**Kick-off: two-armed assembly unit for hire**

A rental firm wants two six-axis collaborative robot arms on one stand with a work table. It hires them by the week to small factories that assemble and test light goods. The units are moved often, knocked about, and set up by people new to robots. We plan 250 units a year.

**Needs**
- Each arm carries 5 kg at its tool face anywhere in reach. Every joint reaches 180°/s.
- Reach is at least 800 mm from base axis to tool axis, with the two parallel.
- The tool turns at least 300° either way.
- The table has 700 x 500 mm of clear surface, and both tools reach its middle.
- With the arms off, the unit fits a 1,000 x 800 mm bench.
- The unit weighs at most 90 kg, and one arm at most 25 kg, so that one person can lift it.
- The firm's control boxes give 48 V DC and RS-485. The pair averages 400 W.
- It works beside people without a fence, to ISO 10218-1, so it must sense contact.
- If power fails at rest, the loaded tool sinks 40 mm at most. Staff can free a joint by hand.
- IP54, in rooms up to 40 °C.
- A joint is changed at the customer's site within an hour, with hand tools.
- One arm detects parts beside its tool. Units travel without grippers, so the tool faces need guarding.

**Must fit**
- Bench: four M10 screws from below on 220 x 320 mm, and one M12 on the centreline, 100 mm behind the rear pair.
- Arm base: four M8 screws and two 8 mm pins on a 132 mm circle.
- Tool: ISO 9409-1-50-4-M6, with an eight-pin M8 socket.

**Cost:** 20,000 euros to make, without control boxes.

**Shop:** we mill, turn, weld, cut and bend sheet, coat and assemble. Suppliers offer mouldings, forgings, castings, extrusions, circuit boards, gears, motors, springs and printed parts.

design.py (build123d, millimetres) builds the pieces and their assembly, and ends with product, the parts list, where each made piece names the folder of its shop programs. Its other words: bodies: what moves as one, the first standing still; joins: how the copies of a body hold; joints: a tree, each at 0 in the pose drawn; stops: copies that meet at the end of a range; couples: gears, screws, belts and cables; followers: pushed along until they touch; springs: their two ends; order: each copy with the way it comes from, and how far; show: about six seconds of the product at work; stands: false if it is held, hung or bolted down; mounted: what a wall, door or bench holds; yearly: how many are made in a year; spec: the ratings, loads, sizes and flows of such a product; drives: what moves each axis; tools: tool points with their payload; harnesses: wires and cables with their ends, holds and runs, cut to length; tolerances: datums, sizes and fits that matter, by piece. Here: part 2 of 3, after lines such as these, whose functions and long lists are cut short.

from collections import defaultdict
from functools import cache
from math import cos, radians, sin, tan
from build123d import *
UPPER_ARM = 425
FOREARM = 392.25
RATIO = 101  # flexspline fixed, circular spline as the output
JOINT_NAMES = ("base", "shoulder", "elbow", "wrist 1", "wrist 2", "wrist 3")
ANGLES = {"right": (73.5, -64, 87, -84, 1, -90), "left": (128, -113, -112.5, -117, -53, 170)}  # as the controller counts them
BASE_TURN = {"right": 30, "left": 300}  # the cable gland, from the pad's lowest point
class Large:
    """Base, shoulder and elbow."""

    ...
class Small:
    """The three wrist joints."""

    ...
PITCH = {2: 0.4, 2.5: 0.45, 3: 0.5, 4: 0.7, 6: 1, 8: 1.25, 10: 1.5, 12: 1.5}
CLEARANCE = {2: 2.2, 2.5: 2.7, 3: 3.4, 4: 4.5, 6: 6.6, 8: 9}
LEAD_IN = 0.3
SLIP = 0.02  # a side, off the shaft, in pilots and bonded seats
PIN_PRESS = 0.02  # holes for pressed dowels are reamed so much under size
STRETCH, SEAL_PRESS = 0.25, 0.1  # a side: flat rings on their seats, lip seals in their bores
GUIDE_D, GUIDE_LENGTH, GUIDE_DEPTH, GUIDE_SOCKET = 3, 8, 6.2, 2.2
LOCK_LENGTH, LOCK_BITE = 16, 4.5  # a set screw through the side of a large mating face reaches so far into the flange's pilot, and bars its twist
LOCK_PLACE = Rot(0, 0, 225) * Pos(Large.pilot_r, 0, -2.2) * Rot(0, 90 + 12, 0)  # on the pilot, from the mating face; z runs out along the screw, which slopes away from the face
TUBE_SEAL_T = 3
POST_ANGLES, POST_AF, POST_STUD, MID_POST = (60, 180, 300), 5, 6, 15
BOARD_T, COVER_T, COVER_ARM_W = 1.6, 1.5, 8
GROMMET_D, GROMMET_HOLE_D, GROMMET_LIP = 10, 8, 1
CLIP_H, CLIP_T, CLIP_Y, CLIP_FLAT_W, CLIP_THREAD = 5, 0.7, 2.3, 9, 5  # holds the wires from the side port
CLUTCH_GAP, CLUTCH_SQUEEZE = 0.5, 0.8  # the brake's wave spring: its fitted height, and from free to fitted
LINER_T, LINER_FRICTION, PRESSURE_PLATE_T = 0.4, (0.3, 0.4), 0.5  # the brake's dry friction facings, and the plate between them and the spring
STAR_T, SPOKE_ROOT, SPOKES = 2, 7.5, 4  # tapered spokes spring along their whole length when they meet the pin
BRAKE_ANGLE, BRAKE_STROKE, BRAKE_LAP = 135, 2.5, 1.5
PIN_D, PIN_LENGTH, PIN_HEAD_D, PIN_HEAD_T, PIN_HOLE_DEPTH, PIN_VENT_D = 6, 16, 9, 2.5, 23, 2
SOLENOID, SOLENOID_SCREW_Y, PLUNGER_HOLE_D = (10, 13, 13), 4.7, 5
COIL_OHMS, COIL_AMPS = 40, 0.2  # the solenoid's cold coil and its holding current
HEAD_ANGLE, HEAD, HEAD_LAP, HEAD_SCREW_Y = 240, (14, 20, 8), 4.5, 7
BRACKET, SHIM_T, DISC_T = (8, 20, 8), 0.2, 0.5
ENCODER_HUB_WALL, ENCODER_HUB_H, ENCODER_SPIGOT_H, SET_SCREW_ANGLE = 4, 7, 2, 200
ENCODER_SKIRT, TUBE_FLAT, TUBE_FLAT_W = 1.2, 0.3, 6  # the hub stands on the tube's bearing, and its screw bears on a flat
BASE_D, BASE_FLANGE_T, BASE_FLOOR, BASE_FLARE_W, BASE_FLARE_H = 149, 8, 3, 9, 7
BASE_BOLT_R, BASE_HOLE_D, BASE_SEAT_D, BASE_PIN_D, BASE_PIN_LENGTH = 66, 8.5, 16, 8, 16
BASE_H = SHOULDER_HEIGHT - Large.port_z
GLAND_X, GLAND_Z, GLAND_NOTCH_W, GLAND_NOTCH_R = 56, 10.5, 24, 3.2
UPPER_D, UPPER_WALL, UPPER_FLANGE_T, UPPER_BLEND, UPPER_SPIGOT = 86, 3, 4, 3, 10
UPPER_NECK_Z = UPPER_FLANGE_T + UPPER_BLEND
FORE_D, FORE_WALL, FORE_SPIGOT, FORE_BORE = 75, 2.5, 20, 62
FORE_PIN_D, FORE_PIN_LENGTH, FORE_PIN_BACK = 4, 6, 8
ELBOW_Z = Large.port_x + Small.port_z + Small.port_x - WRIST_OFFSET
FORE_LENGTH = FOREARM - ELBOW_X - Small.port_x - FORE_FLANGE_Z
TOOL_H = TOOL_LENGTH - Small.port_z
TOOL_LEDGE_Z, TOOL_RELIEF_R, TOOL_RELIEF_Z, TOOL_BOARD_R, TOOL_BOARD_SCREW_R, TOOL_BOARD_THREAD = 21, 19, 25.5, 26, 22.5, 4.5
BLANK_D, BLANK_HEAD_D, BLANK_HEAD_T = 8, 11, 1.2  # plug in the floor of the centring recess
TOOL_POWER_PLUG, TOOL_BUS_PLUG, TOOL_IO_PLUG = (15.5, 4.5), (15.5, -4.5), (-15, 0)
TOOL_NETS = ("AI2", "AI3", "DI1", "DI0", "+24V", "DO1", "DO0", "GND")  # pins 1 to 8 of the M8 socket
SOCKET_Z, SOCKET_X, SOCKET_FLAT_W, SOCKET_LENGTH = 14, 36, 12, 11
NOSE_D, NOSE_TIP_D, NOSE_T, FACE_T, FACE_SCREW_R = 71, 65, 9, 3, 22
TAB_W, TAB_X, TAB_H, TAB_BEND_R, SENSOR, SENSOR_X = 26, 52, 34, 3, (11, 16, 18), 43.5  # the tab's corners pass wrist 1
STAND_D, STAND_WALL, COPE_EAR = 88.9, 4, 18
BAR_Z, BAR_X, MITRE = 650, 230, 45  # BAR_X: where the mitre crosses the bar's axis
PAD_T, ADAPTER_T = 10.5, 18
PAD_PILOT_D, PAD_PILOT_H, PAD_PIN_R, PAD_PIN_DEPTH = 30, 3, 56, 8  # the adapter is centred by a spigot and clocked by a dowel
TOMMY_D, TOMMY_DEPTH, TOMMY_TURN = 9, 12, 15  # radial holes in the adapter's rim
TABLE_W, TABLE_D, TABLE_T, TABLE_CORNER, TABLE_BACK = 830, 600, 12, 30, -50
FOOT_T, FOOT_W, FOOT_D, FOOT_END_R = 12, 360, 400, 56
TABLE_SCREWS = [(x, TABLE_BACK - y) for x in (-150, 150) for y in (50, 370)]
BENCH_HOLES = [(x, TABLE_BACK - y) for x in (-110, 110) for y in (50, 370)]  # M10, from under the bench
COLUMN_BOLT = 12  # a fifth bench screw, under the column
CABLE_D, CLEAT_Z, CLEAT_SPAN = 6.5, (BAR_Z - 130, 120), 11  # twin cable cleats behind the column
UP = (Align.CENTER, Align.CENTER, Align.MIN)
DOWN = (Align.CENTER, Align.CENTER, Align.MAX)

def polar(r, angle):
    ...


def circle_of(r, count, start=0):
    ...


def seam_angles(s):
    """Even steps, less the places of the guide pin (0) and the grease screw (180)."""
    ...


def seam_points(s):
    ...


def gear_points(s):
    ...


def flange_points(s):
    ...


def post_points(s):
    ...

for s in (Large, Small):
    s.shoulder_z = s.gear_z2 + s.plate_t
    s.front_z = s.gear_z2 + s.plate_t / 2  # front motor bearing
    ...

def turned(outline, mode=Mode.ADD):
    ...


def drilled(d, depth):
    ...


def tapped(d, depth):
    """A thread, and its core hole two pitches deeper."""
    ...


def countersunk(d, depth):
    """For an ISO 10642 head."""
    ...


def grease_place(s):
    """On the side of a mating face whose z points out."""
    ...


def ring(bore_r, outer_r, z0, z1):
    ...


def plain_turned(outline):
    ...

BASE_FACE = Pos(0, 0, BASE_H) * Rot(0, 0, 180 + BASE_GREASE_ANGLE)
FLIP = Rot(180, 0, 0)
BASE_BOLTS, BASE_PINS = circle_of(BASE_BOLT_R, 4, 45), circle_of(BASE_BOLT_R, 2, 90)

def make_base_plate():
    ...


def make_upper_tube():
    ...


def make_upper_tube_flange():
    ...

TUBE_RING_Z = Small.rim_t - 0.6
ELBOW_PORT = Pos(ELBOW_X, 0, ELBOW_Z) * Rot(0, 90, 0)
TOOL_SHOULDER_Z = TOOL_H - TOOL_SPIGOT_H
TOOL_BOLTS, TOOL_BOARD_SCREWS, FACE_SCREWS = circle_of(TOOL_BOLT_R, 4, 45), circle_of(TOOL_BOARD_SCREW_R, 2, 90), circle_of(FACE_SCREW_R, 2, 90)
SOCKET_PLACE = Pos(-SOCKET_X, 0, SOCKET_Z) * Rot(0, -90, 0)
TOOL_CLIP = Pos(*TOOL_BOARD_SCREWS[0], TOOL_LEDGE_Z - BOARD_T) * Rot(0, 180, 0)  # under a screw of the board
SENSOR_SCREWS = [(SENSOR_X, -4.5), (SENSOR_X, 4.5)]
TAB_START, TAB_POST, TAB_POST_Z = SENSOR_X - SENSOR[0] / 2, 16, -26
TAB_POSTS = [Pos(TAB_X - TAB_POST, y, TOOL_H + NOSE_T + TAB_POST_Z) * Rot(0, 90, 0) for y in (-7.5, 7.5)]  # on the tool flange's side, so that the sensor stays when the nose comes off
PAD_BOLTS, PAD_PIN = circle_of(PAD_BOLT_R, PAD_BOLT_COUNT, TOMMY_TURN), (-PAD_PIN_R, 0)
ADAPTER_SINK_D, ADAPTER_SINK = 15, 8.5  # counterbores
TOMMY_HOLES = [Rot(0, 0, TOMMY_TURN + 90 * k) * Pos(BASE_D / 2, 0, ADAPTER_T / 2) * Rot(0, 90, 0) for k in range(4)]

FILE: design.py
def make_column():
    with BuildPart() as piece:
        add(ring(STAND_D / 2 - STAND_WALL, STAND_D / 2, FOOT_T, BAR_Z - COPE_EAR))
        with Locations((0, 0, BAR_Z)):  # coped to the crossbar
            Cylinder(STAND_D / 2, 2 * STAND_D, rotation=(0, 90, 0), mode=Mode.SUBTRACT)
        with Locations(*[Pos(0, STAND_D / 2, z) * Rot(-90, 0, 0) for z in CLEAT_Z]):
            drilled(4, STAND_WALL + 1)
    return piece.part


def make_crossbar():
    with BuildPart() as piece:
        with BuildSketch(Plane.YZ):
            Circle(STAND_D / 2)
            Circle(STAND_D / 2 - STAND_WALL, mode=Mode.SUBTRACT)
        extrude(amount=BAR_X + STAND_D, both=True)
        for turn in (0, 180):
            split(bisect_by=Plane(Rot(0, 0, turn) * Pos(BAR_X, 0) * Rot(0, 90 + MITRE, 0)), keep=Keep.BOTTOM)
    return piece.part


def make_stand_pad():
    with BuildPart() as piece:
        turned([(PAD_PILOT_D / 2, 0), (BASE_D / 2, 0), (BASE_D / 2, PAD_T), (PAD_PILOT_D / 2, PAD_T, 0.5)])
        with Locations((*PAD_PIN, PAD_T)):
            drilled(BASE_PIN_D + 2 * SLIP, PAD_PIN_DEPTH)
        with Locations(*[(*p, PAD_T) for p in PAD_BOLTS]):
            drilled(8, PAD_T)
    return piece.part


ADAPTER_OUTLINE = [(0, -PAD_PILOT_H), (PAD_PILOT_D / 2 - SLIP, -PAD_PILOT_H, 0.5), (PAD_PILOT_D / 2 - SLIP, 0), (BASE_D / 2, 0, 0.5), (BASE_D / 2, ADAPTER_T, 0.5), (0, ADAPTER_T)]
BASE_PIN_DEPTH = 9


def make_adapter_plate():
    with BuildPart() as piece:
        turned(ADAPTER_OUTLINE)
        with Locations(*[(*p, ADAPTER_T) for p in PAD_BOLTS]):
            drilled(ADAPTER_SINK_D, ADAPTER_SINK)
            drilled(CLEARANCE[8], ADAPTER_T)
        with Locations(*[(*p, ADAPTER_T) for p in BASE_BOLTS]):
            drilled(8, ADAPTER_T)
        with Locations(*[(*p, ADAPTER_T) for p in BASE_PINS], Pos(PAD_PIN) * FLIP):
            drilled(BASE_PIN_D - PIN_PRESS, BASE_PIN_DEPTH)
        with Locations(*TOMMY_HOLES):
            drilled(TOMMY_D, TOMMY_DEPTH)
    return piece.part


def foot_outline():
    with BuildSketch() as flat:
        with Locations((0, TABLE_BACK - 10 - FOOT_D / 2)):
            RectangleRounded(FOOT_W, FOOT_D, 20)
        with Locations((0, -FOOT_END_R)):
            SlotCenterToCenter(2 * FOOT_END_R, 2 * FOOT_END_R, rotation=90)
        fillet(flat.vertices().filter_by(lambda v: abs(v.X) < FOOT_END_R + 1 and v.Y < TABLE_BACK), 50)
    return flat.sketch


def make_foot():
    with BuildPart() as piece:
        extrude(foot_outline(), amount=FOOT_T)
        with Locations(*[Pos(p) * FLIP for p in TABLE_SCREWS]):
            countersunk(6, FOOT_T)
        with Locations(*[Pos(p) * FLIP for p in BENCH_HOLES]):
            drilled(10, FOOT_T)
        with Locations(FLIP):
            drilled(COLUMN_BOLT, FOOT_T)
    return piece.part


TABLE_THREAD = 7.5


def table_outline():
    with BuildSketch() as flat:
        with Locations((0, TABLE_BACK - TABLE_D / 2)):
            RectangleRounded(TABLE_W, TABLE_D, TABLE_CORNER)
    return flat.sketch


def make_table():
    with BuildPart() as piece:
        extrude(table_outline(), amount=TABLE_T)
        with Locations(*[Pos(p) * FLIP for p in TABLE_SCREWS]):
            tapped(6, TABLE_THREAD)
    return piece.part


# ---------------------------------------------------------------- bought parts
def hexagon(across_flats, z0, z1, mode=Mode.ADD):
    with BuildSketch(Plane.XY.offset(z0)) as flats:
        RegularPolygon(across_flats / 2, 6, major_radius=False)
    extrude(flats.sketch, amount=z1 - z0, mode=mode)


def cap_screw(d, length):
    head, key = {2: (3.8, 1.5), 2.5: (4.5, 2), 3: (5.5, 2.5), 4: (7, 3), 8: (13, 6)}[d]
    with BuildPart() as piece:
        turned([(0, -length), (d / 2, -length), (d / 2, 0), (head / 2, 0), (head / 2, d, d / 10), (0, d)])
        hexagon(key, d / 2, d, Mode.SUBTRACT)
    return piece.part


def pan_screw(length):
    with BuildPart() as piece:  # M3, T10
        turned([(0, -length), (1.5, -length), (1.5, 0), (2.8, 0), (2.8, 2.4, 1), (0, 2.4)])
        hexagon(2.4, 1, 2.4, Mode.SUBTRACT)
    return piece.part


def sunk_screw(d, length):
    with BuildPart() as piece:
        turned([(0, -length), (d / 2, -length), (d / 2, -0.62 * d), (1.12 * d, 0), (0, 0)])
        hexagon(2 * d / 3, -0.4 * d, 0, Mode.SUBTRACT)
    return piece.part


def seam_screw(s):
    across_flats, head = {3: (5.5, 2), 4: (7, 2.8)}[s.screw]
    with BuildPart() as piece:
        turned([(0, s.washer_t - s.screw_length), (s.screw / 2, s.washer_t - s.screw_length), (s.screw / 2, 0), (s.washer_d / 2, 0), (s.washer_d / 2, s.washer_t), (0, s.washer_t)])
        hexagon(across_flats, s.washer_t, s.washer_t + head)
    return piece.part


def set_screw(length):
    with BuildPart() as piece:
        turned([(0, -length), (1.5, -length, 0.4), (1.5, 0), (0, 0)])
        hexagon(1.5, -1.5, 0, Mode.SUBTRACT)
    return piece.part


def dowel(d, length):
    return plain_turned([(0, 0), (d / 2, 0, LEAD_IN), (d / 2, length, LEAD_IN), (0, length)])


def post(length):
    with BuildPart() as piece:
        hexagon(POST_AF, 0, length)
        Cylinder(1.5, POST_STUD, align=DOWN)
        with Locations((0, 0, length)):
            drilled(3, min(POST_STUD, length - 1))
    return piece.part


def bearing_ring(size, outer):
    _, bore, outside, width = size
    race = bore / 2 + 0.16 * (outside - bore)
    race, back, ball = (race + 0.05, outside / 2, width / 5) if outer else (race, bore / 2, width / 5)
    return plain_turned([(back, 0), (race, 0), (race, width / 2 - ball), (race + ball, width / 2), (race, width / 2 + ball), (race, width), (back, width)])


def flexspline(s):
    """The hat-shaped flexspline with the outer ring of the crossed roller bearing."""
    race, roller, hat, outer = s.spline_r + 2, (s.gear_z1 + s.gear_z2) / 2 - 1, s.gear_z2 - 1.5, s.gear_r - SLIP
    with BuildPart() as piece:
        turned([(race, s.gear_z1), (outer, s.gear_z1), (outer, s.gear_z2, LEAD_IN), (s.cup_r - 0.6, s.gear_z2), (s.cup_r - 0.6, s.cam_z0 - 1), (s.cup_r - 0.05, s.cam_z0 - 1), (s.cup_r - 0.05, hat),
                (race, hat), (race, roller + 2), (race + 2, roller), (race, roller - 2)])
        with Locations(*[(*p, s.gear_z2) for p in gear_points(s)]):
            drilled(CLEARANCE[s.screw], s.gear_z2)
    return piece.part


def circular_spline(s):
    """The rigid ring with the inner ring of the crossed roller bearing."""
    race, roller, top = s.spline_r + 1.95, (s.gear_z1 + s.gear_z2) / 2 - 1, s.gear_z2 - 2.5
    with BuildPart() as piece:
        turned([(s.cup_r, s.gear_z0), (s.spline_r - SLIP, s.gear_z0, LEAD_IN), (s.spline_r - SLIP, s.gear_z1), (race, s.gear_z1), (race, roller - 2), (race + 2, roller), (race, roller + 2), (race, top),
                (s.cup_r + 1, top), (s.cup_r + 1, s.gear_z1), (s.cup_r, s.gear_z1)])
        with Locations(*[Pos(*p, s.gear_z0) * FLIP for p in flange_points(s)]):
            drilled(s.screw, s.screw_length - 2)
    return piece.part


def wave_generator(s):
    bore, seat, floor, top = s.shaft_end_d / 2, s.tube_bearing[2] / 2, s.cam_z0 + TUBE_SEAL_T, s.gear_z1 + 1
    return plain_turned([(bore, floor), (seat, floor), (seat, s.cam_z0, LEAD_IN), (s.cup_r - 0.65, s.cam_z0), (s.cup_r - 0.65, top), (bore + 3, top), (bore + 3, s.cam_z1), (bore, s.cam_z1)])


def stator(s):
    bore, outer, z0, z1 = s.stator_bore_r, s.stator_r - SLIP, s.stack_z0, s.stack_z1
    return plain_turned([(bore, z0), (bore + 1, z0), (bore + 1, z0 - s.winding, 1), (outer - 2, z0 - s.winding, 1), (outer - 2, z0), (outer, z0), (outer, z1),
                         (outer - 2, z1), (outer - 2, z1 + s.winding, 0.5), (bore + 1, z1 + s.winding, 1), (bore + 1, z1), (bore, z1)])


def lip_seal(s):
    lip, outer, t = s.pilot_r, s.gear_r + SEAL_PRESS, s.seal_t
    return plain_turned([(lip + 1, 0), (outer, 0), (outer, t), (outer - 1.5, t), (outer - 1.5, 1.2), (lip + 2, 1.2), (lip + 1.2, t - 0.5), (lip - 0.2, t - 0.5), (lip - 0.2, t - 1.2)])


def tube_seal(s):
    """Sits in the wave generator, and keeps the gear's grease out of the gap round the output tube."""
    lip, outer, t = s.tube_r, s.tube_bearing[2] / 2 + SEAL_PRESS, TUBE_SEAL_T
    return plain_turned([(lip + 0.6, t), (outer, t), (outer, 0), (outer - 1, 0), (outer - 1, t - 1.2), (lip + 1.2, t - 1.2), (lip + 0.8, 0.4), (lip - 0.15, 0.4), (lip - 0.15, 1)])


def circlip(s):
    lug_x, lug_y = s.groove_r + s.circlip_lug / 2 - 0.3, s.circlip_lug / 2 + 0.5
    with BuildPart() as piece:
        with BuildSketch():
            Circle(s.groove_r + s.circlip_w)
            with Locations((lug_x, -lug_y), (lug_x, lug_y)):
                Circle(s.circlip_lug / 2 + 0.2)
                Circle(1, mode=Mode.SUBTRACT)
            Circle(s.groove_r, mode=Mode.SUBTRACT)
            Rectangle(2 * s.hub_r, 1, align=(Align.MIN, Align.CENTER), mode=Mode.SUBTRACT)
        extrude(amount=s.circlip_t)
    return piece.part


def blanking_plug():
    shank, end = BLANK_D / 2 + 0.02, TOOL_RELIEF_Z - TOOL_SHOULDER_Z
    return plain_turned([(0, end), (shank, end, LEAD_IN), (shank, 0), (BLANK_HEAD_D / 2, 0), (BLANK_HEAD_D / 2, BLANK_HEAD_T, 0.5), (0, BLANK_HEAD_T)])


def solenoid():
    with BuildPart() as piece:
        Box(*SOLENOID, align=UP)
        Cylinder(1.05, SOLENOID[2], align=UP, mode=Mode.SUBTRACT)
        with Locations(*[Pos(0, y) * FLIP for y in (-SOLENOID_SCREW_Y, SOLENOID_SCREW_Y)]):
            drilled(2, 4.5)
    return piece.part


def plunger(s):
    """Its foot bears on the brake pin's head; its collar and its release button end the stroke."""
    foot = s.deck_z + PIN_HEAD_T - s.board_top
    collar, button = -BRAKE_STROKE, SOLENOID[2]
    return plain_turned([(0, foot), (1, foot), (1, collar - 1), (2, collar - 1), (2, collar), (1, collar), (1, button), (2, button), (2, button + 1), (0, button + 1)])


def encoder_head():
    """Its origin lies between its screws; the slot takes the disc's edge."""
    with BuildPart() as piece:
        with Locations((HEAD[0] / 2 - HEAD_LAP - 5, 0)):
            Box(*HEAD, align=UP)
        chamfer(piece.edges().filter_by(Axis.Z).group_by(Axis.X)[0], 3)
        with Locations((-HEAD_LAP - 5, 0, HEAD[2] / 2)):
            Box(2 * HEAD_LAP + 2, HEAD[1], 1.7, mode=Mode.SUBTRACT)
        with Locations((0, -HEAD_SCREW_Y, HEAD[2]), (0, HEAD_SCREW_Y, HEAD[2])):
            drilled(CLEARANCE[2.5], HEAD[2])
    return piece.part


def grommet(s):
    bore, neck, lip, top = s.bundle_d / 2, GROMMET_HOLE_D / 2, GROMMET_D / 2, COVER_T + GROMMET_LIP
    return plain_turned([(bore, -GROMMET_LIP), (lip, -GROMMET_LIP, 0.5), (lip, 0), (neck, 0), (neck, COVER_T), (lip, COVER_T), (lip, top, 0.5), (bore, top)])


def clip_loop(s, screw):
    """The middle of a wire clip's loop, beside the screw's head; the wires run along x."""
    return Pos(0, -screw - CLIP_T - s.bundle_d / 2, CLIP_T + s.bundle_d / 2)


def wire_clip(s, screw):
    """Its origin lies under its screw."""
    _, y, z = clip_loop(s, screw).position
    with BuildPart() as piece:
        with BuildSketch(Plane.YZ):
            with Locations((y - screw, 0)):
                Rectangle(2 * screw - y, CLIP_T, align=(Align.MIN, Align.MIN))
            with Locations((y, z)):
                Circle(z - 0.05)
                Circle(s.bundle_d / 2, mode=Mode.SUBTRACT)
                Rectangle(0.6, z, align=(Align.CENTER, Align.MIN), mode=Mode.SUBTRACT)
        extrude(amount=CLIP_H / 2, both=True)
        with Locations((0, 0, CLIP_T)):
            drilled(CLEARANCE[screw], CLIP_T)
    return piece.part


def gland():
    with BuildPart() as piece:
        turned([(0, -8), (6, -8), (6, 5.5), (8.3, 5.5), (8.3, 16), (6, 22), (0, 22)])
        hexagon(15, 0, 3.5)
        Cylinder(CABLE_D / 2, 50, mode=Mode.SUBTRACT)
    return piece.part


def tool_socket():
    with BuildPart() as piece:
        turned([(0, -6), (4, -6), (4, 0), (5, 0), (5, 2), (4, 2), (4, SOCKET_LENGTH), (3.2, SOCKET_LENGTH), (3.2, 5), (0, 5)])
        with Locations((0, 0, 5), *[(*p, 5) for p in circle_of(2, 7)]):
            Cylinder(0.3, 4.5, align=UP)
    return piece.part


def cleat():
    # holds both arms' cables, with z = 0 on the column; its two halves are drawn as one
    with BuildPart() as piece:
        with BuildSketch(Plane.XZ):
            with Locations((0, 5)):
                SlotCenterToCenter(2 * CLEAT_SPAN, 10)
            with Locations((-CLEAT_SPAN, 5), (CLEAT_SPAN, 5)):
                Circle(CABLE_D / 2, mode=Mode.SUBTRACT)
        extrude(amount=6, both=True)
        with Locations((0, 0, 10)):
            drilled(CLEARANCE[4], 10)
    return piece.part


def sensor():
    with BuildPart() as piece:
        with Locations((SENSOR_X, 0)):
            Box(*SENSOR, align=DOWN)
        fillet(piece.edges().filter_by(Axis.Z), 1.5)
        with Locations(*SENSOR_SCREWS):
            drilled(3, 6.5)
    return piece.part


# ---------------------------------------------------------------- where each copy stands, and what holds it
places, bodies, pieces = defaultdict(list), defaultdict(list, frame=[]), {}
joins, joints, couples, followers, drives, stops, springs, tools, harnesses, order = ([] for _ in range(10))
GREY, STAND_GREY, BLUE = "#6b6c6e paint", "#66696e paint", "#93c0de plastic"


def made(name, material, finish):
    pieces[name] = {"folder": name.lower().replace(" ", "_"), "material": material, "finish": finish}


def bought(name, what, finish=None, grams=None, **more):
    pieces[name] = {"bought": what, **({"finish": finish} if finish else {}), **({"grams": grams} if grams else {}), **more}


def thread(male, d, start, end, pitch=None):
    return {"male": male, "d": d, "pitch": pitch or PITCH[d], "from": start, "to": end}

for s in (Large, Small):
    for name, material, finish in (("housing", "aluminium A356", GREY), ("cap", "PP", BLUE), ("cap gasket", "foam", "black rubber"), ("output flange", "aluminium 7075-T6", "aluminium"),
                                   ("output tube", "stainless steel 303", "stainless steel"), ("slide ring", "PTFE", "#e4e4ea plastic"), ("flat ring", "rubber NBR", "black rubber"),
                                   ("bearing plate", "aluminium 6061-T6", "aluminium"), ("motor shaft", "alloy steel 42CrMo4", "steel"), ("brake hub", "stainless steel 303", "stainless steel"),
                                   ("brake star", "spring steel", "blackened steel"), ("drive board", "FR4", "green plastic"), ("encoder hub", "aluminium 6061-T6", "aluminium"),
                                   ("cover plate", "aluminium 5052-H32", "aluminium"), ("pressure plate", "spring steel", "blackened steel")):
        made(f"{s.name} {name}", material, finish)
    bought(f"{s.name} flexspline", s.gear, "steel", s.grams["flexspline"])
    bought(f"{s.name} circular spline", s.gear, "steel", s.grams["circular spline"], threads=[thread(False, s.screw, (*p, s.gear_z0), (*p, s.gear_z0 + s.screw_length - 2)) for p in flange_points(s)])
    bought(f"{s.name} wave generator", s.gear, "steel", s.grams["wave generator"])
    bought(f"{s.name} stator", s.motor, "copper", s.grams["stator"])
    bought(f"{s.name} rotor", s.motor, "blackened steel", s.grams["rotor"])
    for part in ("inner", "outer"):
        bought(f"{s.name} motor bearing {part}", "sealed ball bearing {} 2RS, {}x{}x{}".format(*s.bearing), "steel", material="bearing steel 100Cr6")
        bought(f"{s.name} tube bearing {part}", "sealed thin section ball bearing {} 2RS, {}x{}x{}".format(*s.tube_bearing), "steel", material="bearing steel 100Cr6")
    bought(f"{s.name} lip seal", f"rotary shaft seal {2 * s.pilot_r}x{2 * s.gear_r}x{s.seal_t} NBR, slim section made to order", "black rubber", material="rubber NBR")
    bought(f"{s.name} tube seal", f"rotary shaft seal {s.tube_bearing[1]}x{s.tube_bearing[2]}x{TUBE_SEAL_T} NBR", "black rubber", material="rubber NBR")
    bought(f"{s.name} grommet", f"slit rubber grommet {s.bundle_d} mm for an {GROMMET_HOLE_D} mm hole", "black rubber", material="rubber NBR")
    bought(f"{s.name} wire clip", f"screw-mounted snap-in wire clip for {s.bundle_d} mm", "white plastic", material="PA6")
    bought(f"{s.name} preload washer", f"wave spring washer for a {s.bearing[2]} mm bearing bore", "blackened steel", material="spring steel", flexible=True)
    bought(f"{s.name} friction washer", f"wave spring washer for a {2 * s.hub_r} mm shaft, {CLUTCH_GAP + CLUTCH_SQUEEZE:g} mm free, {s.brake_newtons} N at {CLUTCH_GAP} mm", "blackened steel", material="spring steel", flexible=True)
    bought(f"{s.name} brake liner", f"dry friction facing {2 * s.hub_r}x{2 * s.hub_flange_r}x{LINER_T}, aramid fibre in phenolic resin, friction {LINER_FRICTION[0]} to {LINER_FRICTION[1]} on steel",
           "#8a7444 plastic", material="phenolic laminate")
    bought(f"{s.name} circlip", f"circlip DIN 471 {2 * s.hub_r}x{s.circlip_t}", "blackened steel", material="spring steel", flexible=True)
    bought(f"{s.name} magnet ring", f"multipole magnet ring {2 * s.hub_r}x{2 * s.hub_flange_r + 2}, 10 pole pairs", "blackened steel", s.grams["magnet ring"])
    bought(f"{s.name} encoder shim", f"shim ring DIN 988 {2 * s.tube_r + 3:g}x{SHIM_T}", "steel", material="spring steel")
    bought(f"{s.name} code disc", f"code disc {2 * s.disc_r:g} mm, {s.disc_lines} lines on a {2 * s.disc_r - 4:g} mm track, distance-coded index marks about every 64 lines", "black plastic", material="PC")
    bought(f"{s.name} solenoid", f"push solenoid 12 V, {COIL_OHMS} ohm class F coil, 1.2 W and 0.8 N holding at 135 C, cold pull-in 0.3 A for 0.2 s at 0.9 N rising to 3.6 N, {BRAKE_STROKE} mm stroke, {s.low_post} mm rod",
           "zinc steel", 9, threads=[thread(False, 2, (0, y, 0), (0, y, 4.5)) for y in (-SOLENOID_SCREW_Y, SOLENOID_SCREW_Y)])
    bought(f"{s.name} plunger", pieces[f"{s.name} solenoid"]["bought"], "steel", 1)
    bought(f"{s.name} gear screw", f"ISO4762 M{s.screw}x{s.gear_screw_length}")
    bought(f"{s.name} flange screw", f"ISO4762 M{s.screw}x{s.screw_length}", "stainless steel")
    bought(f"{s.name} seam screw", f"hexagon screw with captive washer ISO 10644 M{s.screw}x{s.screw_length}, A2-80", "stainless steel", material="stainless steel 304",
           threads=[thread(True, s.screw, (0, 0, 0), (0, 0, s.washer_t - s.screw_length))])
for name in ("Base plate", "Upper tube", "Upper tube flange", "Forearm tube", "Forearm flange", "Tool flange", "Tool nose", "Adapter plate", "Encoder bracket"):
    made(name, "aluminium 6061-T6", "aluminium")
for name in ("Foot", "Column", "Crossbar", "Stand pad"):
    made(name, "structural steel S355", STAND_GREY)
made("Table", "aluminium 5052-H32", "polished aluminium")
made("Elbow", "aluminium A356", GREY)
made("Face plate", "aluminium 5052-H32", "black paint")
made("Sensor bracket", "aluminium 5052-H32", "black paint")
made("Tool board", "FR4", "green plastic")
made("Brake pin", "steel C45", "steel")
made("Brake spring", "spring steel", "steel")
for length in (Small.top_post, Small.low_post, Large.low_post, MID_POST, TAB_POST):
    bought(f"Post {length} mm", f"hexagon standoff M3x{length}, male and female", "nickel", material="free-cutting steel 11SMnPb30",
           threads=[thread(True, 3, (0, 0, 0), (0, 0, -POST_STUD)), thread(False, 3, (0, 0, length), (0, 0, max(length - POST_STUD, 1)))])
bought("Encoder head", "optical encoder head, 3 channels, 19.2 lines/mm, 3.3 V 0.1 W, with leads", "#6a5148 plastic", 4)
bought("Tool socket", "M8 8-pin panel connector with leads, 30 V 1.5 A", "nickel", 6, threads=[thread(True, 8, (0, 0, 0), (0, 0, -6), 1)])
bought("Sensor", "miniature photoelectric sensor 24 V 0.5 W, with cable and M8 plug", "#3f6496 plastic", 8, threads=[thread(False, 3, (*p, 0), (*p, -6.5)) for p in SENSOR_SCREWS])
bought("Cable cleat", f"twin cable clamp for {CABLE_D} mm", "black plastic", material="PA6")
bought("Cable gland", "GLAND M12", "nickel")
bought("Face screw", "ISO10642 M3x8", "blackened steel")
bought("Grease screw", "ISO4762 M3x4", "stainless steel")
bought("Base screw", "ISO4762 M8x20", "zinc steel")
bought("Lock screw", f"ISO4026 M3x{LOCK_LENGTH}", "zinc steel")
bought("Tool wire clip", f"screw-mounted snap-in wire clip for {Small.bundle_d} mm, M2.5", "white plastic", material="PA6")
bought("Blanking plug", f"ribbed blanking plug for an {BLANK_D} mm hole", "white plastic", material="LDPE")
for name, standard in (("Cap screw", "ISO7045 M3x6"), ("Clip screw", "ISO4762 M2x5"), ("Sensor screw", "ISO7045 M3x8"), ("Solenoid screw", "ISO4762 M2x5"), ("Board screw", "ISO4762 M2.5x5"),
                       ("Head screw", "ISO4762 M2.5x12"), ("Set screw", "ISO4026 M3x4"), ("Tool clip screw", "ISO4762 M2.5x6"), ("Cleat screw", "ISO4762 M4x16"), ("Nose screw", "ISO10642 M6x16"),
                       ("Table screw", "ISO10642 M6x18"), ("Guide pin", f"ISO2338 {GUIDE_D}x{GUIDE_LENGTH}"), ("Tube pin", f"ISO2338 {FORE_PIN_D}x{FORE_PIN_LENGTH}"), ("Base pin", f"ISO2338 {BASE_PIN_D}x{BASE_PIN_LENGTH}")):
    bought(name, standard)


def put(piece, at, body):
    places[piece].append(at)
    bodies[body].append(f"{piece}-{len(places[piece])}")
    return bodies[body][-1]


def point(frame, x=0, y=0, z=0):
    return [round(v, 4) for v in (frame * Pos(x, y, z)).position]


def way(frame, x=0, y=0, z=0):
    return [round(v, 7) for v in (frame * Pos(x, y, z)).position - frame.position]


def step(copies, direction, travel=40, **more):
    return {"put": [copies] if isinstance(copies, str) else list(copies), "from": direction, "travel": travel, **more}


def around(copies, frame, *moves):
    """A step that comes in from the side, since another link stands over its place."""
    return {"put": [copies] if isinstance(copies, str) else list(copies), "path": [way(frame, *move) for move in moves]}


def group(name, first, *steps):
    return {"group": name, "steps": [{"put": [first]}, *steps]}


def twisted_on(name, s, face, sense):
    """A keyhole coupling is pushed home and twisted; sense is 1 if the flange comes to the screws, -1 if the screws come to the flange."""
    # the screws stand half a turn loose and the seam rings lie pushed back until the spanner has been round; the order has both in their last places
    return step("@" + name, way(face, z=sense), 30, turn={"at": point(face), "axis": way(face, z=1), "angle": -sense * s.twist})


def locked(face, body):
    """The screw that keeps a closed large seam from twisting open."""
    at = face * LOCK_PLACE * Pos(0, 0, LOCK_LENGTH - LOCK_BITE)
    return step(put("Lock screw", at, body), way(at, z=1), 25)


def dress_face(s, face, owner, body, screws=True):
    """Guide pin, grease screw and standing screws of a mating face."""
    pin = put("Guide pin", face * Pos(s.seam_r, 0, -GUIDE_DEPTH), body)
    joins.append([pin, owner, "press"])
    steps = [step(pin, way(face, z=1), 15), step(put("Grease screw", face * grease_place(s), body), way(face, x=-1), 15)]
    if screws:
        steps.append(step([put(f"{s.name} seam screw", face * Rot(0, 0, a) * Pos(s.seam_r, 0, s.rim_t) * Rot(0, 0, 30), body) for a in seam_angles(s)], way(face, z=1), 20))
    return steps


class Joint:
    """One module: its copies, its motion, and the steps that build it on the bench. Screws inside it get thread lock."""

    def __init__(self, s, name, at, out, case, output, seam_screws, port_wires):
        self.s, self.name, self.at, self.out, self.case, self.output = s, name, at, out, case, output
        rotor, brake, push, wheel = name + " rotor", name + " brake", name + " plunger", name + " star"
        up, down, far = way(at, z=1), way(at, z=-1), s.cap_z

        def own(piece, body, z=0, frame=at):
            return put(f"{s.name} {piece}", frame * Pos(0, 0, z), body)

        # motor and gear, from the output end
        self.housing, self.stator = own("housing", case), own("stator", case)
        shaft, self.rotor = own("motor shaft", rotor), own("rotor", rotor)
        front, rear = ([own("motor bearing inner", rotor, z), own("motor bearing outer", case, z)] for z in (s.front_z, s.rear_z))
        preload, plate = own("preload washer", case, s.rear_z + s.bearing[3]), own("bearing plate", case)
        self.flexspline, self.cam, self.spline = own("flexspline", case), own("wave generator", rotor), own("circular spline", output, frame=out)
        gear_screws = [put(f"{s.name} gear screw", at * Pos(*p, s.gear_z1) * FLIP, case) for p in gear_points(s)]
        seal, flat, slide = own("lip seal", case, s.nose_z), own("flat ring", case, s.ring_z), own("slide ring", case)
        flange, tube = own("output flange", output, frame=out), own("output tube", output, frame=at * Rot(0, 0, SET_SCREW_ANGLE))
        inner_seal = own("tube seal", rotor, s.cam_z0)
        flange_screws = [put(f"{s.name} flange screw", out * Pos(*p, s.screw + 0.2 - s.pilot_h) * FLIP, output) for p in flange_points(s)]
        # brake, board and encoders, from the cap end
        hub, friction, magnet = own("brake hub", rotor), own("friction washer", rotor, s.clutch_z), own("magnet ring", rotor)
        keeper, liners = own("circlip", rotor, s.circlip_z), [own("brake liner", rotor, z) for z in (s.star_z + STAR_T, s.star_z - LINER_T)]
        star, pressure = own("brake star", wheel, s.star_z, at * Rot(0, 0, BRAKE_ANGLE + 180 / SPOKES)), own("pressure plate", rotor, s.pressure_z)
        steady = [own("tube bearing inner", output, s.steady_z), own("tube bearing outer", rotor, s.steady_z)]
        pin_at = at * Rot(0, 0, BRAKE_ANGLE) * Pos(s.pin_r, 0, s.deck_z)
        self.solenoid_at = at * Rot(0, 0, BRAKE_ANGLE) * Pos(s.plunger_r, 0, s.board_top)
        spring, pin = put("Brake spring", pin_at * Pos(0, 0, -PIN_HOLE_DEPTH), case), put("Brake pin", pin_at, brake)
        self.solenoid, rod = own("solenoid", case, frame=self.solenoid_at), own("plunger", push, frame=self.solenoid_at)
        solenoid_screws = [put("Solenoid screw", self.solenoid_at * Pos(0, y, -BOARD_T) * FLIP, case) for y in (-SOLENOID_SCREW_Y, SOLENOID_SCREW_Y)]
        low, mid, top = ([put(f"Post {length} mm", at * Rot(0, 0, a) * Pos(s.post_r, 0, z) * Rot(0, 0, 30), case) for a in POST_ANGLES]
                         for length, z in ((s.low_post, s.deck_z), (MID_POST, s.board_top), (s.top_post, s.cover_z + COVER_T)))
        self.board, self.cover, self.grommet = own("drive board", case, s.board_z), own("cover plate", case, s.cover_z), own("grommet", case, s.cover_z)
        self.clip, self.loop_at = put(f"{port_wires.name} wire clip", at * s.clip, case), at * s.clip * clip_loop(port_wires, 2)
        clip_screw = put("Clip screw", at * s.clip * Pos(0, 0, CLIP_T), case)
        self.bracket_at = at * Rot(0, 0, HEAD_ANGLE) * Pos(s.head_screw_r, 0, s.board_top)
        bracket, self.head = put("Encoder bracket", self.bracket_at, case), put("Encoder head", self.bracket_at * Pos(0, 0, BRACKET[2]), case)
        bracket_screws = [put("Board screw", self.bracket_at * Pos(0, y, -BOARD_T) * FLIP, case) for y in (-HEAD_SCREW_Y, HEAD_SCREW_Y)]
        head_screws = [put("Head screw", self.bracket_at * Pos(0, y, BRACKET[2] + HEAD[2]), case) for y in (-HEAD_SCREW_Y, HEAD_SCREW_Y)]
        hub_at = at * Rot(0, 0, SET_SCREW_ANGLE) * Pos(0, 0, s.shim_z)
        disc_hub, shim, disc = own("encoder hub", output, frame=hub_at), own("encoder shim", output, frame=hub_at), own("code disc", output, SHIM_T, hub_at)
        grub = put("Set screw", hub_at * Pos(s.tube_r - TUBE_FLAT + ENCODER_HUB_WALL, 0, -ENCODER_HUB_H / 2) * Rot(0, 90, 0), output)

        joins.extend([a, b, "glue"] for a, b in ((self.stator, self.housing), (self.rotor, shaft), (magnet, hub), (disc, disc_hub), (tube, flange), (steady[1], hub)))
        joins.extend([a, b, "press"] for a, b in ((front[0], shaft), (rear[0], shaft), (self.cam, shaft), (hub, shaft), (steady[0], tube), (seal, self.housing), (inner_seal, self.cam), (plate, self.housing)))
        # drawn under power: the plunger holds the pin below the star, and without power the spring lifts both
        self.brake = [{"name": body, "type": "slide", "on": case, "moves": body, "at": point(frame), "axis": up, "range": [0, BRAKE_STROKE]} for body, frame in ((push, self.solenoid_at), (brake, pin_at))]
        followers.append({"joint": brake, "between": [pin, rod], "toward": 1})
        # the wave spring stands on a circlip, and through the pressure plate presses the star between its liners against the hub's flange; it slips only in a sudden stop
        # the brake wheel is put together degreased and dry, and is run in and tried for its slip torque before it is pressed on
        self.slip = {"name": wheel, "type": "hinge", "on": rotor, "moves": wheel, "at": point(at, z=s.star_z + STAR_T / 2), "axis": up, "holds_by": [liners[1], star]}
        stops.extend([{"joint": push, "at": end, "between": [rod, self.solenoid]} for end in (0, BRAKE_STROKE)])
        springs.append({"copy": spring, "from": [case, point(pin_at, z=-PIN_HOLE_DEPTH)], "to": [brake, point(pin_at, z=-PIN_LENGTH)]})
        order.extend([
            group(name + " shaft", shaft, step(self.rotor, down, far), step(front, down, far), step(rear, up)),
            group(name + " flange", flange, step(tube, down, far)),
            group(name + " brake wheel", hub, step(magnet, up), step(liners[0], down), step(star, down), step(liners[1], down), step(pressure, down), step(friction, down), step(keeper, down)),
            group(name + " board", self.board, step([self.solenoid, rod], up), step(bracket, up), step(solenoid_screws + bracket_screws, down)),
            group(name + " disc", disc_hub, step(shim, up), step(disc, up)),
            # brake wheel and wave generator are each pressed on while the shaft's other end stands on an anvil, so the bearings take none of the force
            # the gear's screws are tightened with the motor turning, which centres it on the wave generator; a gauge on the encoder hub sets the head before it is screwed down
            group(name, self.housing, step(self.clip, way(at, x=-1), s.radius), step(clip_screw, way(at, x=-1), s.radius),
                  step(self.stator, down, far), step(preload, down, far), step(f"@{name} shaft", down, far), step(plate, down, far), step(f"@{name} brake wheel", up, far),
                  step([self.flexspline, self.spline, self.cam], down, far), step(gear_screws, down, far), step(inner_seal, down), step(seal, down), step(flat, down), step(slide, down),
                  step(f"@{name} flange", down, far), step(flange_screws, down), step(steady, up, far), step(spring, up, far), step(pin, up, far),
                  step(low, up, far), step(f"@{name} board", up, far), step(mid, up, far), step(f"@{name} disc", up), step(grub, way(hub_at, x=1), s.radius),
                  step(self.head, way(self.bracket_at, x=1)), step(head_screws, up), step(self.cover, up), step(top, up), step(self.grommet, up),
                  *dress_face(s, at * s.port, self.housing, case, seam_screws)),
        ])

    def drive(self, angle, axis, case_moves):
        """The hinge, a full turn either way from the controller's zero, and the rotor and brake pin that go with it."""
        on, moves = (self.output, self.case) if case_moves else (self.case, self.output)
        rotor = self.name + " rotor"
        # no stops: the controller keeps the arm off the stand, the table and itself (wrist 3's cap meets the forearm with wrist 2 between 5 and 55 degrees from zero), which a range can't say
        joints.append({"name": self.name, "type": "hinge", "on": on, "moves": moves, "at": point(self.at, z=self.s.gear_z1), "axis": way(self.at, z=axis), "range": [-360 - angle, 360 - angle]})
        joints.append({"name": rotor, "type": "hinge", "on": self.case, "moves": rotor, "at": point(self.at, z=self.s.rear_z), "axis": way(self.at, z=-axis if case_moves else axis)})
        joints.extend([*self.brake, self.slip])
        couples.append({"follows": rotor, "drive": self.name, "ratio": RATIO, "between": [self.cam, self.flexspline if case_moves else self.spline], "unit": True})
        drives.append({"joint": self.name, "by": [self.stator, self.rotor], "rated": self.s.rated, "peak": self.s.peak, "speed": 180, "brake": True})

    def close(self):
        s, up = self.s, way(self.at, z=1)
        self.gasket = put(f"{s.name} cap gasket", self.at * s.rim, self.case)
        lid = put(f"{s.name} cap", self.at, self.case)
        screws = [put("Cap screw", self.at * Pos(*p, s.seat_z), self.case) for p in post_points(s)]
        order.extend(around(copies, self.at, (0, 0, 50), (-200, 0, 0)) if self.name == "right wrist 2" else step(copies, up, 50) for copies in (self.gasket, lid, screws))


class Arm:
    """One arm, from the adapter plate on the stand's pad to the tool's face plate."""

    def __init__(self, side, pad_face):
        self.side = side
        q = ANGLES[side]
        link = ["frame", *(f"{side} {name}" for name in ("shoulder link", "upper arm", "forearm", "wrist link 1", "wrist link 2", "tool"))]
        self.base_at = base_at = pad_face * Pos(0, 0, ADAPTER_T) * Rot(0, 0, BASE_TURN[side])
        at1 = base_at * Pos(0, 0, BASE_H) * Rot(0, 0, q[0] - 90)
        at2 = at1 * Large.port * Rot(0, 0, q[1] - 90)
        at3 = at2 * Pos(UPPER_ARM, 0) * Rot(0, 0, 180)
        self.elbow_at = elbow_at = at3 * Rot(0, 0, q[2] + 180) * FLIP
        at4 = elbow_at * Pos(FOREARM, 0, ELBOW_Z - Small.port_z) * Rot(0, 0, 180)
        at5 = at4 * Rot(0, 0, 90 - q[3]) * Small.port.inverse()
        at6 = at5 * Rot(0, 0, 180 - q[4]) * Small.port.inverse()
        self.tool_at = tool_at = at6 * Rot(0, 0, -q[5]) * FLIP
        self.link = link
        self.joints = j = [Joint(s, f"{side} {name}", at, out, link[case], link[output], *more) for name, (s, at, out, case, output, *more) in zip(JOINT_NAMES, (
            (Large, at1, base_at * BASE_FACE, 1, 0, True, Large), (Large, at2, at1 * Large.port, 2, 1, False, Large), (Large, at3, elbow_at * FLIP, 2, 3, False, Large),
            (Small, at4, at5 * Small.port, 3, 4, True, Large), (Small, at5, at6 * Small.port, 4, 5, True, Small), (Small, at6, tool_at * FLIP, 5, 6, True, Small)))]
        for k, joint in enumerate(j):
            joint.drive(q[k], 1 if k < 3 else -1, k < 2)

        # base
        out, adapter_at = way(base_at, z=1), base_at * Pos(0, 0, -ADAPTER_T)
        adapter, self.base = put("Adapter plate", adapter_at, "frame"), put("Base plate", base_at, "frame")
        pins = [put("Base pin", base_at * Pos(*p, -BASE_PIN_DEPTH), "frame") for p in BASE_PINS]
        self.gland = put("Cable gland", base_at * Pos(GLAND_X, 0, GLAND_Z) * Rot(0, 90, 30), "frame")
        clocking = put("Base pin", adapter_at * Pos(*PAD_PIN, BASE_PIN_DEPTH) * FLIP, "frame")
        joins.extend([pin, adapter, "press"] for pin in (*pins, clocking))
        order.extend([group(side + " adapter", adapter, step(clocking, way(base_at, z=-1))), step(f"@{side} adapter", out),
                      step([put("Base screw", base_at * Pos(*p, -ADAPTER_SINK), "frame") for p in PAD_BOLTS], out), step(pins, out),
                      group(side + " base plate", self.base, step(self.gland, way(base_at, x=1))), step(f"@{side} base plate", out),
                      step([put("Base screw", base_at * Pos(*p, BASE_FLANGE_T), "frame") for p in BASE_BOLTS], out),
                      *dress_face(Large, j[0].out, self.base, "frame"), twisted_on(j[0].name, Large, j[0].out, 1), locked(j[0].out, "frame"),
                      twisted_on(j[1].name, Large, j[1].out, 1), locked(j[1].out, link[1])])

        # upper arm: a tube with a TIG-welded flange at each end
        ends = at2 * Large.port, at3 * Large.port
        self.upper_tube = put("Upper tube", ends[0] * Pos(0, 0, UPPER_NECK_Z), link[2])
        flanges = [put("Upper tube flange", end, link[2]) for end in ends]
        screws = [[put("Large flange screw", end * Pos(*p, UPPER_FLANGE_T), link[2]) for p in seam_points(Large)] for end in ends]
        along, back = way(ends[0], z=1), way(ends[1], z=1)
        screwing = [[around(screw, end, (0, 0, 20), (*polar(80, a), 0)) for screw, a in zip(ring_of, seam_angles(Large))] for ring_of, end in zip(screws, ends)]
        joins.extend([flange, self.upper_tube, "weld"] for flange in flanges)
        order.extend([group(side + " upper tube", self.upper_tube, step(flanges[0], back), step(flanges[1], along)), step(f"@{side} upper tube", along), *screwing[0], locked(ends[0], link[2]),
                      step("@" + j[2].name, along), *screwing[1], locked(ends[1], link[2])])

        # forearm: a tube bonded and pinned to the passive elbow and to a keyhole flange
        # the pin holes are reamed through tube and spigot together in the bonding jig, and the pieces stay a set; that reaming is listed with each piece's holes
        tube_at, end = elbow_at * ELBOW_PORT, at4 * Small.port
        self.elbow, self.fore_tube, flange = put("Elbow", elbow_at, link[3]), put("Forearm tube", tube_at, link[3]), put("Forearm flange", end, link[3])
        joins.extend([[self.fore_tube, self.elbow, "glue"], [flange, self.fore_tube, "glue"]])
        along, pinning = way(tube_at, z=1), []
        for hand in (1, -1):
            pins = [put("Tube pin", tube_at * Pos(hand * FORE_D / 2, 0, z) * Rot(0, -hand * 90, 0), link[3]) for z in (FORE_PIN_BACK, FORE_LENGTH - FORE_PIN_BACK)]
            joins.extend([[pins[0], self.elbow, "press"], [pins[1], flange, "press"], *([pin, self.fore_tube, "press"] for pin in pins)])
            pinning.append(step(pins, way(tube_at, x=hand), 15))
        band = put("Small flat ring", end * Pos(0, 0, TUBE_RING_Z), link[3])
        order.extend([group(side + " forearm tube", self.elbow, step(self.fore_tube, along), step(flange, along), *pinning, {"put": [band], "in_place": "opened"}, *dress_face(Large, j[2].out, self.elbow, link[3])),
                      twisted_on(side + " forearm tube", Large, j[2].out, -1), locked(j[2].out, link[3]), twisted_on(j[3].name, Small, end, -1),
                      twisted_on(j[4].name, Small, j[3].out, -1), twisted_on(j[5].name, Small, j[4].out, -1)])

        # tool
        out, back, face_at = way(tool_at, z=1), way(tool_at, z=-1), tool_at * Pos(0, 0, TOOL_H + NOSE_T)
        self.face_at = face_at
        flange, self.tool_board, self.socket = put("Tool flange", tool_at, link[6]), put("Tool board", tool_at * Pos(0, 0, TOOL_LEDGE_Z) * FLIP, link[6]), put("Tool socket", tool_at * SOCKET_PLACE, link[6])
        self.tool_clip, blank = put("Tool wire clip", tool_at * TOOL_CLIP, link[6]), put("Blanking plug", tool_at * Pos(0, 0, TOOL_SHOULDER_Z), link[6])
        screws = [put("Tool clip screw", tool_at * TOOL_CLIP * Pos(0, 0, CLIP_T), link[6]), put("Board screw", tool_at * Rot(0, 0, 180) * TOOL_CLIP, link[6])]
        joins.append([blank, flange, "press"])
        tools.append({"on": flange, "at": point(tool_at, z=TOOL_H), "payload_kg": 5})
        order.extend([group(side + " tool flange", flange, step(self.socket, way(tool_at, x=-1)), step(blank, out), step(self.tool_board, back), step(self.tool_clip, back), step(screws, back),
                            *dress_face(Small, j[5].out, flange, link[6])),
                      twisted_on(side + " tool flange", Small, j[5].out, -1)])
        for joint in j:
            joint.close()
        order.extend([step(put("Tool nose", tool_at * Pos(0, 0, TOOL_H), link[6]), out), step([put("Nose screw", face_at * Pos(p), link[6]) for p in TOOL_BOLTS], out),
                      step(put("Face plate", face_at, link[6]), out, 60), step([put("Face screw", face_at * Pos(*p, FACE_T), link[6]) for p in FACE_SCREWS], out)])
        if side == "left":
            self.sensor = put("Sensor", face_at, link[6])
            aside = way(tool_at, x=1)
            order.extend([step([put(f"Post {TAB_POST} mm", tool_at * at, link[6]) for at in TAB_POSTS], aside), step(put("Sensor bracket", face_at, link[6]), aside),
                          step([put("Face screw", tool_at * at * Pos(0, 0, TAB_POST + FACE_T), link[6]) for at in TAB_POSTS], aside),
                          step(self.sensor, way(tool_at, y=1)), step([put("Sensor screw", face_at * Pos(*p, FACE_T), link[6]) for p in SENSOR_SCREWS], out)])


# the stand is MAG-welded, then powder coated
foot, column, crossbar = put("Foot", Location(), "frame"), put("Column", Location(), "frame"), put("Crossbar", Pos(0, 0, BAR_Z), "frame")
mitres = {side: Rot(0, 0, turn) * Pos(BAR_X, 0, BAR_Z) * Rot(0, 90 + MITRE, 0) for side, turn in (("right", 0), ("left", 180))}
pads = {side: put("Stand pad", at * Rot(0, 0, BASE_TURN[side]), "frame") for side, at in mitres.items()}
joins.extend([[column, foot, "weld"], [crossbar, column, "weld"], *([pad, crossbar, "weld"] for pad in pads.values())])
cleats_at = [Pos(0, STAND_D / 2, z) * Rot(-90, 0, 0) for z in CLEAT_Z]
cleats = [put("Cable cleat", at, "frame") for at in cleats_at]
order.extend([{"put": [foot]}, step(column, [0, 0, 1]), step(crossbar, [0, 0, 1], 60), *(step(pads[side], way(at, z=1)) for side, at in mitres.items()),
              step(put("Table", Pos(0, 0, FOOT_T), "frame"), [0, 0, 1]), step([put("Table screw", Pos(p) * FLIP, "frame") for p in TABLE_SCREWS], [0, 0, -1]),
              step(cleats, [0, 1, 0]), step([put("Cleat screw", at * Pos(0, 0, 10), "frame") for at in cleats_at], [0, 1, 0])])
arms = [Arm(side, at * Pos(0, 0, PAD_T)) for side, at in mitres.items()]


# ---------------------------------------------------------------- wiring
# Rails of each arm: 48 V, 7 A without end and 20 A peak, from the control box through the base cable and on from board to board.
#   The box's electronic fuse trips when over 7 A flow for two seconds, and guards the AWG18 as far as wrist 1; the box also takes the braking energy.
#   Each wrist board has a slow 4 A fuse at its inlet, which guards the AWG22 behind it, and the tool board one of 1 A. A suppressor diode on each drive board clamps the rail, and trips the supply if it is reversed.
#   12 V 0.4 A and 3.3 V 0.1 A are made on each drive board; 3.3 V 0.1 A and the switched 0, 12 or 24 V 0.6 A on the tool board.
# Motor: the three-phase bridge of its own board, plug J5, through the motor leads (large 15.5 A peak, small 4 A).
# Brake solenoid: transistor Q7, plug J6; it is pulled in with 0.3 A for 0.2 s, and then held at 70% duty, with 0.2 A when cold and 0.14 A when hot.
# Output encoder: plug J7. Motor angle: two Hall sensors on the board.
#   The box stores each joint's angle and turn, and the brake keeps the joint within a degree of it; at start-up a few degrees to the nearest coded index mark confirm it.
# Tool socket and sensor: tool board, plug J2. The RS-485 pair runs beside the power pair.
# The stop button is on the pendant: the motors brake along the path, and after 0.5 s the box's timed safety relay cuts the 48 V (stop category 1), so the pins enter stars that stand still.
#   Under 40 V, which is more than a motor at full speed feeds back, a comparator on each board shuts the bridge and drops the brake without the processor.
# The wires through an output tube stay with their module, and unplug at the next board; they lie side by side in the short joints, so that each twists on its own.
# Motor leads are threaded as the stator goes in, and the other wires before their seam closes; they are listed at the step where they are plugged
PAIRS = (("+48V", "power", 1, "red"), ("GND", "power", 2, "black"), ("BUS_A", "bus", 1, "white"), ("BUS_B", "bus", 2, "black"))
POWER_WIRES = (("AWG18", 7), ("AWG18", 6), ("AWG18", 4.5), ("AWG18", 3), ("AWG22", 2), ("AWG22", 1.2), ("AWG22", 0.4))  # into each joint, and into the tool
TRUNKS = (242, 177, 404, 540, 125, 125, 134)  # their free lengths, which take the twist; more slack would reach the brake stars
FIRST_FUSED = JOINT_NAMES.index("wrist 1")
BUS_WIRE, BUS_AMPS = "AWG26", 0.06
CABLE_SPANS = {"right": 290, "left": 400}  # from the upper cleat to the gland
CABLE_WAYS = {"right": [(11, 55, 550), (22, 80, 590), (55, 95, 598), (120, 85, 577), (185, 58, 564)],
              "left": [(-11, 52, 555), (-22, 70, 610), (-70, 95, 640), (-170, 125, 638), (-205, 128, 612), (-219, 100, 586)]}


def wire_set(number):
    """Size and current of the four wires that run from board to board."""
    size, amps = POWER_WIRES[number]
    return [(net, pair, pin, f"{size if pair == 'power' else BUS_WIRE} PTFE flex {colour}", amps if pair == "power" else BUS_AMPS) for net, pair, pin, colour in PAIRS]


def plug(joint, ref, **more):
    tabs = {"by": "spade 4.8", "out": way(joint.at, z=1)} if joint.s is Large and ref in ("J1", "J2", "J5") else {}
    keyed = {"keyed": "wire colour"} if tabs else {"keyed": "like sockets are joined through the board, so either serves"} if ref in ("J3", "J4") else {}
    return {"board": joint.board, "ref": ref, **tabs, **keyed, **more}


def tube_side(joint, key, **when):
    """From the board's plugs over the cover plate, and down the output tube. Gives ends, holds, runs and the trunk's start."""
    s, at = joint.s, joint.at
    ends = {key + " power": plug(joint, "J1", fitted_in_place=s is Small, **when), key + " bus": plug(joint, "J3", **when)}  # a wrist's crimped power contacts pass the tube, and then click into their housing
    holds = {key: {"by": joint.grommet, "at": point(at, z=s.cover_z + COVER_T / 2), "along": way(at, z=1), **when}}
    runs = [{"via": [key, length, point(at, x / 2, y / 2, s.cover_z + s.arch), f"{key} {pair}"], "cover": "twisted"}
            for pair, (x, y), length in zip(("power", "bus"), (s.power_plug, s.bus_plug), s.tube_leads)]
    return ends, holds, runs, [key, point(at, z=s.deck_z), point(at)]


def port_side(joint, key):
    """From the board's plugs through its notch, down the channel and out of the side port."""
    s, at = joint.s, joint.at
    x, y, z = (at.inverse() * joint.loop_at).position
    ends = {key + " power": plug(joint, "J2"), key + " bus": plug(joint, "J4")}
    holds = {key: {"by": joint.clip, "at": point(joint.loop_at), "along": way(at, z=1)}}
    runs = [{"via": [key, length, point(at, (x + px) / 2 - 1, (y - py) / 2, z + 15), f"{key} {pair}"], "cover": "twisted"}
            for pair, (px, py), length in zip(("power", "bus"), (s.power_plug, s.bus_plug), s.port_leads)]
    return ends, holds, runs, [key, point(at, x, y, s.deck_z + 7), point(at * s.port)]


def tool_side(arm, key):
    at = arm.tool_at
    ends = {key + " power": {"board": arm.tool_board, "ref": "J1"}, key + " bus": {"board": arm.tool_board, "ref": "J3"}}
    holds = {key: {"by": arm.tool_clip, "at": point(at * TOOL_CLIP * clip_loop(Small, 2.5)), "along": way(at, x=1)}}
    runs = [[key, 48, point(at, 14, 17, 13), point(at, 21, 8, 5), key + " power"], [key, 34, point(at, 13, 16, 12), point(at, 16, 10, 7), key + " bus"]]
    return ends, holds, runs, [key, point(at, -11, 14, 16), point(at, -10, 5, 13), point(at, -2, 0.5, 6), point(at)]


def link_wires(name, after, number, near, far, between=(), **lay):
    harnesses.append({"name": name, "after": after, "ends": near[0] | far[0], "holds": near[1] | far[1],
                      "runs": [*near[2], *far[2], {"via": [near[3][0], TRUNKS[number], *near[3][1:], *between, *far[3][::-1]], **lay}],
                      "wires": [[net + ">INLET" * (net == "+48V" and number >= FIRST_FUSED), f"in {pair}.{pin}", f"out {pair}.{pin}", size, amps] for net, pair, pin, size, amps in wire_set(number)]})


def base_cable(arm):
    """From the control box up the back of the column, through the gland, and as single cores to the base joint's board."""
    x = CLEAT_SPAN if arm.side == "right" else -CLEAT_SPAN
    ends, holds, runs, trunk = tube_side(arm.joints[0], "out")
    # the cable is 6 m long, and is drawn only as far as the bench behind the column
    ends |= {"box": {"by": "open", "at": [x, 150, CABLE_D / 2], "out": [0, -1, 0]}, "strip": {"by": "strip", "at": point(arm.base_at, Large.pilot_r - 5, 0, GLAND_Z), "along": way(arm.base_at, x=-1)}}
    holds |= {f"cleat {k}": {"by": cleat, "at": point(at, x, 0, 5), "along": [0, 0, 1]} for k, (cleat, at) in enumerate(zip(cleats, cleats_at), 1)}
    holds["gland"] = {"by": arm.gland, "at": point(arm.base_at, GLAND_X + 7, 0, GLAND_Z), "along": way(arm.base_at, x=-1)}
    runs += [["box", 180, [x, 100, 10], [x, 62, 50], "cleat 2", CLEAT_Z[0] - CLEAT_Z[1], "cleat 1", CABLE_SPANS[arm.side], *map(list, CABLE_WAYS[arm.side]), "gland", 23, "strip"],
             ["strip", TRUNKS[0], *(point(arm.base_at, *p, GLAND_Z) for p in ((18, 12), (-5, 26), (-25, 16), (-20, 1))), *trunk[::-1]]]
    wires = list(enumerate(wire_set(0), 1))
    harnesses.append({"name": f"{arm.side} base cable", "after": "@" + arm.joints[0].name, "ends": ends, "holds": holds, "runs": runs,
                      "cables": [{"kind": "4-core screened robot cable", "d": CABLE_D, "from": "box", "to": "strip", "cores": [[net, str(k), str(k), size, amps] for k, (net, _, _, size, amps) in wires]}],
                      "wires": [[net, f"strip.{k}", f"out {pair}.{pin}", size, amps] for k, (net, pair, pin, size, amps) in wires]})


def leads(name, after, lead, socket, run, wires, **more):
    """The wires that a bought unit comes with."""
    harnesses.append({"name": name, "after": after, "ends": {"unit": {"by": "lead", **lead}, "board": socket}, "runs": [["unit", *run, "board"]],
                      "wires": [[net, f"unit.{k}", f"board.{k}", size, amps] for k, (net, size, amps) in enumerate(wires, 1)], **more})

def joint_leads(joint):
    s, at = joint.s, joint.at
    mouth = at * Pos(s.lead_x, s.lead_y, s.lead_z)
    dab = {"by": "glue", "on": joint.housing, "at": point(at, s.notch_x - 1.5, s.lead_slot_w / 2 - 0.8, s.deck_z - 1.5), "along": way(at, 1, 0, 1)}  # silicone keeps the leads off the brake star
    size, amps = s.phase_wire
    leads(joint.name + " motor leads", joint.cover, {"on": joint.stator, "at": point(mouth), "out": way(mouth, 1, 0, 1), "pins": {str(k): point(mouth, *p) for k, p in enumerate(circle_of(1.2, 3), 1)}},
          plug(joint, "J5", fitted_in_place=True),
          [s.phase_lengths[0], "dab", s.phase_lengths[1], point(at, s.notch_x, s.lead_y, s.board_top),
           point(at, s.notch_x - 2, s.lead_y / 2, s.cover_z), point(at, *polar(s.disc_r, 15), s.cover_z + 5), point(at, *polar(s.disc_r, 65), s.cover_z + 8)],
          [(net, f"{size} PTFE {colour}", amps) for net, colour in zip("UVW", ("blue", "green", "yellow"))], holds={"dab": dab})
    coil, head = joint.solenoid_at, joint.bracket_at
    leads(joint.name + " brake leads", joint.solenoid, {"on": joint.solenoid, "at": point(coil, 0, SOLENOID[1] / 2, SOLENOID[2] - 1.5), "out": way(coil, y=1), "row": way(coil, x=1), "pitch": 1},
          plug(joint, "J6"), [14], [("+12V", "AWG28 PTFE red", COIL_AMPS), ("BRAKE", "AWG28 PTFE black", COIL_AMPS)])
    leads(joint.name + " encoder leads", joint.head, {"on": joint.head, "at": point(head, 0, -HEAD[1] / 2, BRACKET[2] + HEAD[2] - 2), "out": way(head, y=-1), "row": way(head, x=1), "pitch": 1},
          plug(joint, "J7"), [16], [(net, f"AWG28 PTFE {colour}", 0.03) for net, colour in (("GND", "black"), ("ENC_Z", "orange"), ("ENC_A", "white"), ("+3V3", "red"), ("ENC_B", "brown"))])


for arm in arms:
    j, at = arm.joints, arm.tool_at
    base_cable(arm)
    link_wires(j[1].name + " wires", "@" + j[1].name, 1, port_side(j[0], "in"), tube_side(j[1], "out"))
    link_wires(arm.side + " upper arm wires", "@" + j[2].name, 2, port_side(j[1], "in"), port_side(j[2], "out"), cover="twisted")
    link_wires(arm.side + " forearm wires", "@" + j[3].name, 3, tube_side(j[2], "in"), port_side(j[3], "out"), [point(arm.elbow_at, 15, 0, ELBOW_Z - 15), point(arm.elbow_at * ELBOW_PORT)], cover="twisted")
    for k in (3, 4):
        link_wires(j[k].name + " wires", "@" + j[k + 1].name, k + 1, tube_side(j[k], "in"), port_side(j[k + 1], "out"))
    link_wires(j[5].name + " wires", arm.tool_board, 6, tube_side(j[5], "in", after=f"@{arm.side} tool flange"), tool_side(arm, "out"))
    for joint in j:
        joint_leads(joint)
    back = at * SOCKET_PLACE * Pos(0, 0, -6)
    leads(arm.side + " tool socket leads", arm.tool_board, {"on": arm.socket, "at": point(back), "out": way(back, z=-1), "pins": {str(k): point(back, *p) for k, p in enumerate([*circle_of(2, 7), (0, 0)], 1)}},
          {"board": arm.tool_board, "ref": "J2", "fitted_in_place": True}, [22, point(at, TOOL_IO_PLUG[0] - 4, 0, 8)],
          [(net, f"AWG28 PTFE {colour}", 0.6 if net in ("+24V", "GND") else 0.1) for net, colour in zip(TOOL_NETS, ("white", "brown", "green", "yellow", "grey", "pink", "blue", "red"))])
    if arm.side == "left":
        z = TOOL_H + NOSE_T - SENSOR[2] / 2
        harnesses.append({"name": "sensor cable", "runs": [["plug", 183, point(at, -89, -11, SOCKET_Z), point(at, -77, -23, SOCKET_Z), point(at, 0, -42, TOOL_SHOULDER_Z), point(at, 34, -30, z), "sensor"]],
                          "ends": {"plug": {"on": arm.socket, "by": "M8 8", "at": point(at * SOCKET_PLACE, z=SOCKET_LENGTH), "out": way(at, x=-1)},
                                   "sensor": {"on": arm.sensor, "by": "lead", "at": point(at, SENSOR_X, -SENSOR[1] / 2, z), "out": way(at, y=-1)}},
                          "cables": [{"kind": "3x0.14 sensor cable", "d": 3, "from": "plug", "to": "sensor", "cores": [["+24V", "5", "1", "brown", 0.03], ["DI0", "4", "2", "black", 0.01], ["GND", "8", "3", "blue", 0.03]]}]})

OVER_WORK = {"right": (-2, -18, 28, -29, 45), "left": (11, 15, -3, 50, 7)}
ON_WORK = {"right": (9, -17, 10, -1, 48), "left": (0, 14, 16, 22, 4)}
FACING = {"right": (9, 16, -7, 122, 48), "left": (0, -19, 33, -101, 4)}


def move(pose, right_tool, left_tool, seconds):
    angles = {f"{side} {name}": angle for side in pose for name, angle in zip(JOINT_NAMES, pose[side])}
    return {"move": angles | {"right wrist 3": right_tool, "left wrist 3": left_tool}, "seconds": seconds}


def copies(name, piece):
    return [at * piece for at in places[name]]


if __name__ == "__main__":
    assembly = Compound(children=[
        *copies("Foot", make_foot()),  # Foot
        *copies("Column", make_column()),  # Column
        *copies("Crossbar", make_crossbar()),  # Crossbar
        *copies("Stand pad", make_stand_pad()),  # Stand pad
        *copies("Table", make_table()),  # Table
        *copies("Adapter plate", make_adapter_plate()),  # Adapter plate
        *copies("Base plate", make_base_plate()),  # Base plate
        *copies("Upper tube", make_upper_tube()),  # Upper tube
        *copies("Upper tube flange", make_upper_tube_flange()),  # Upper tube flange
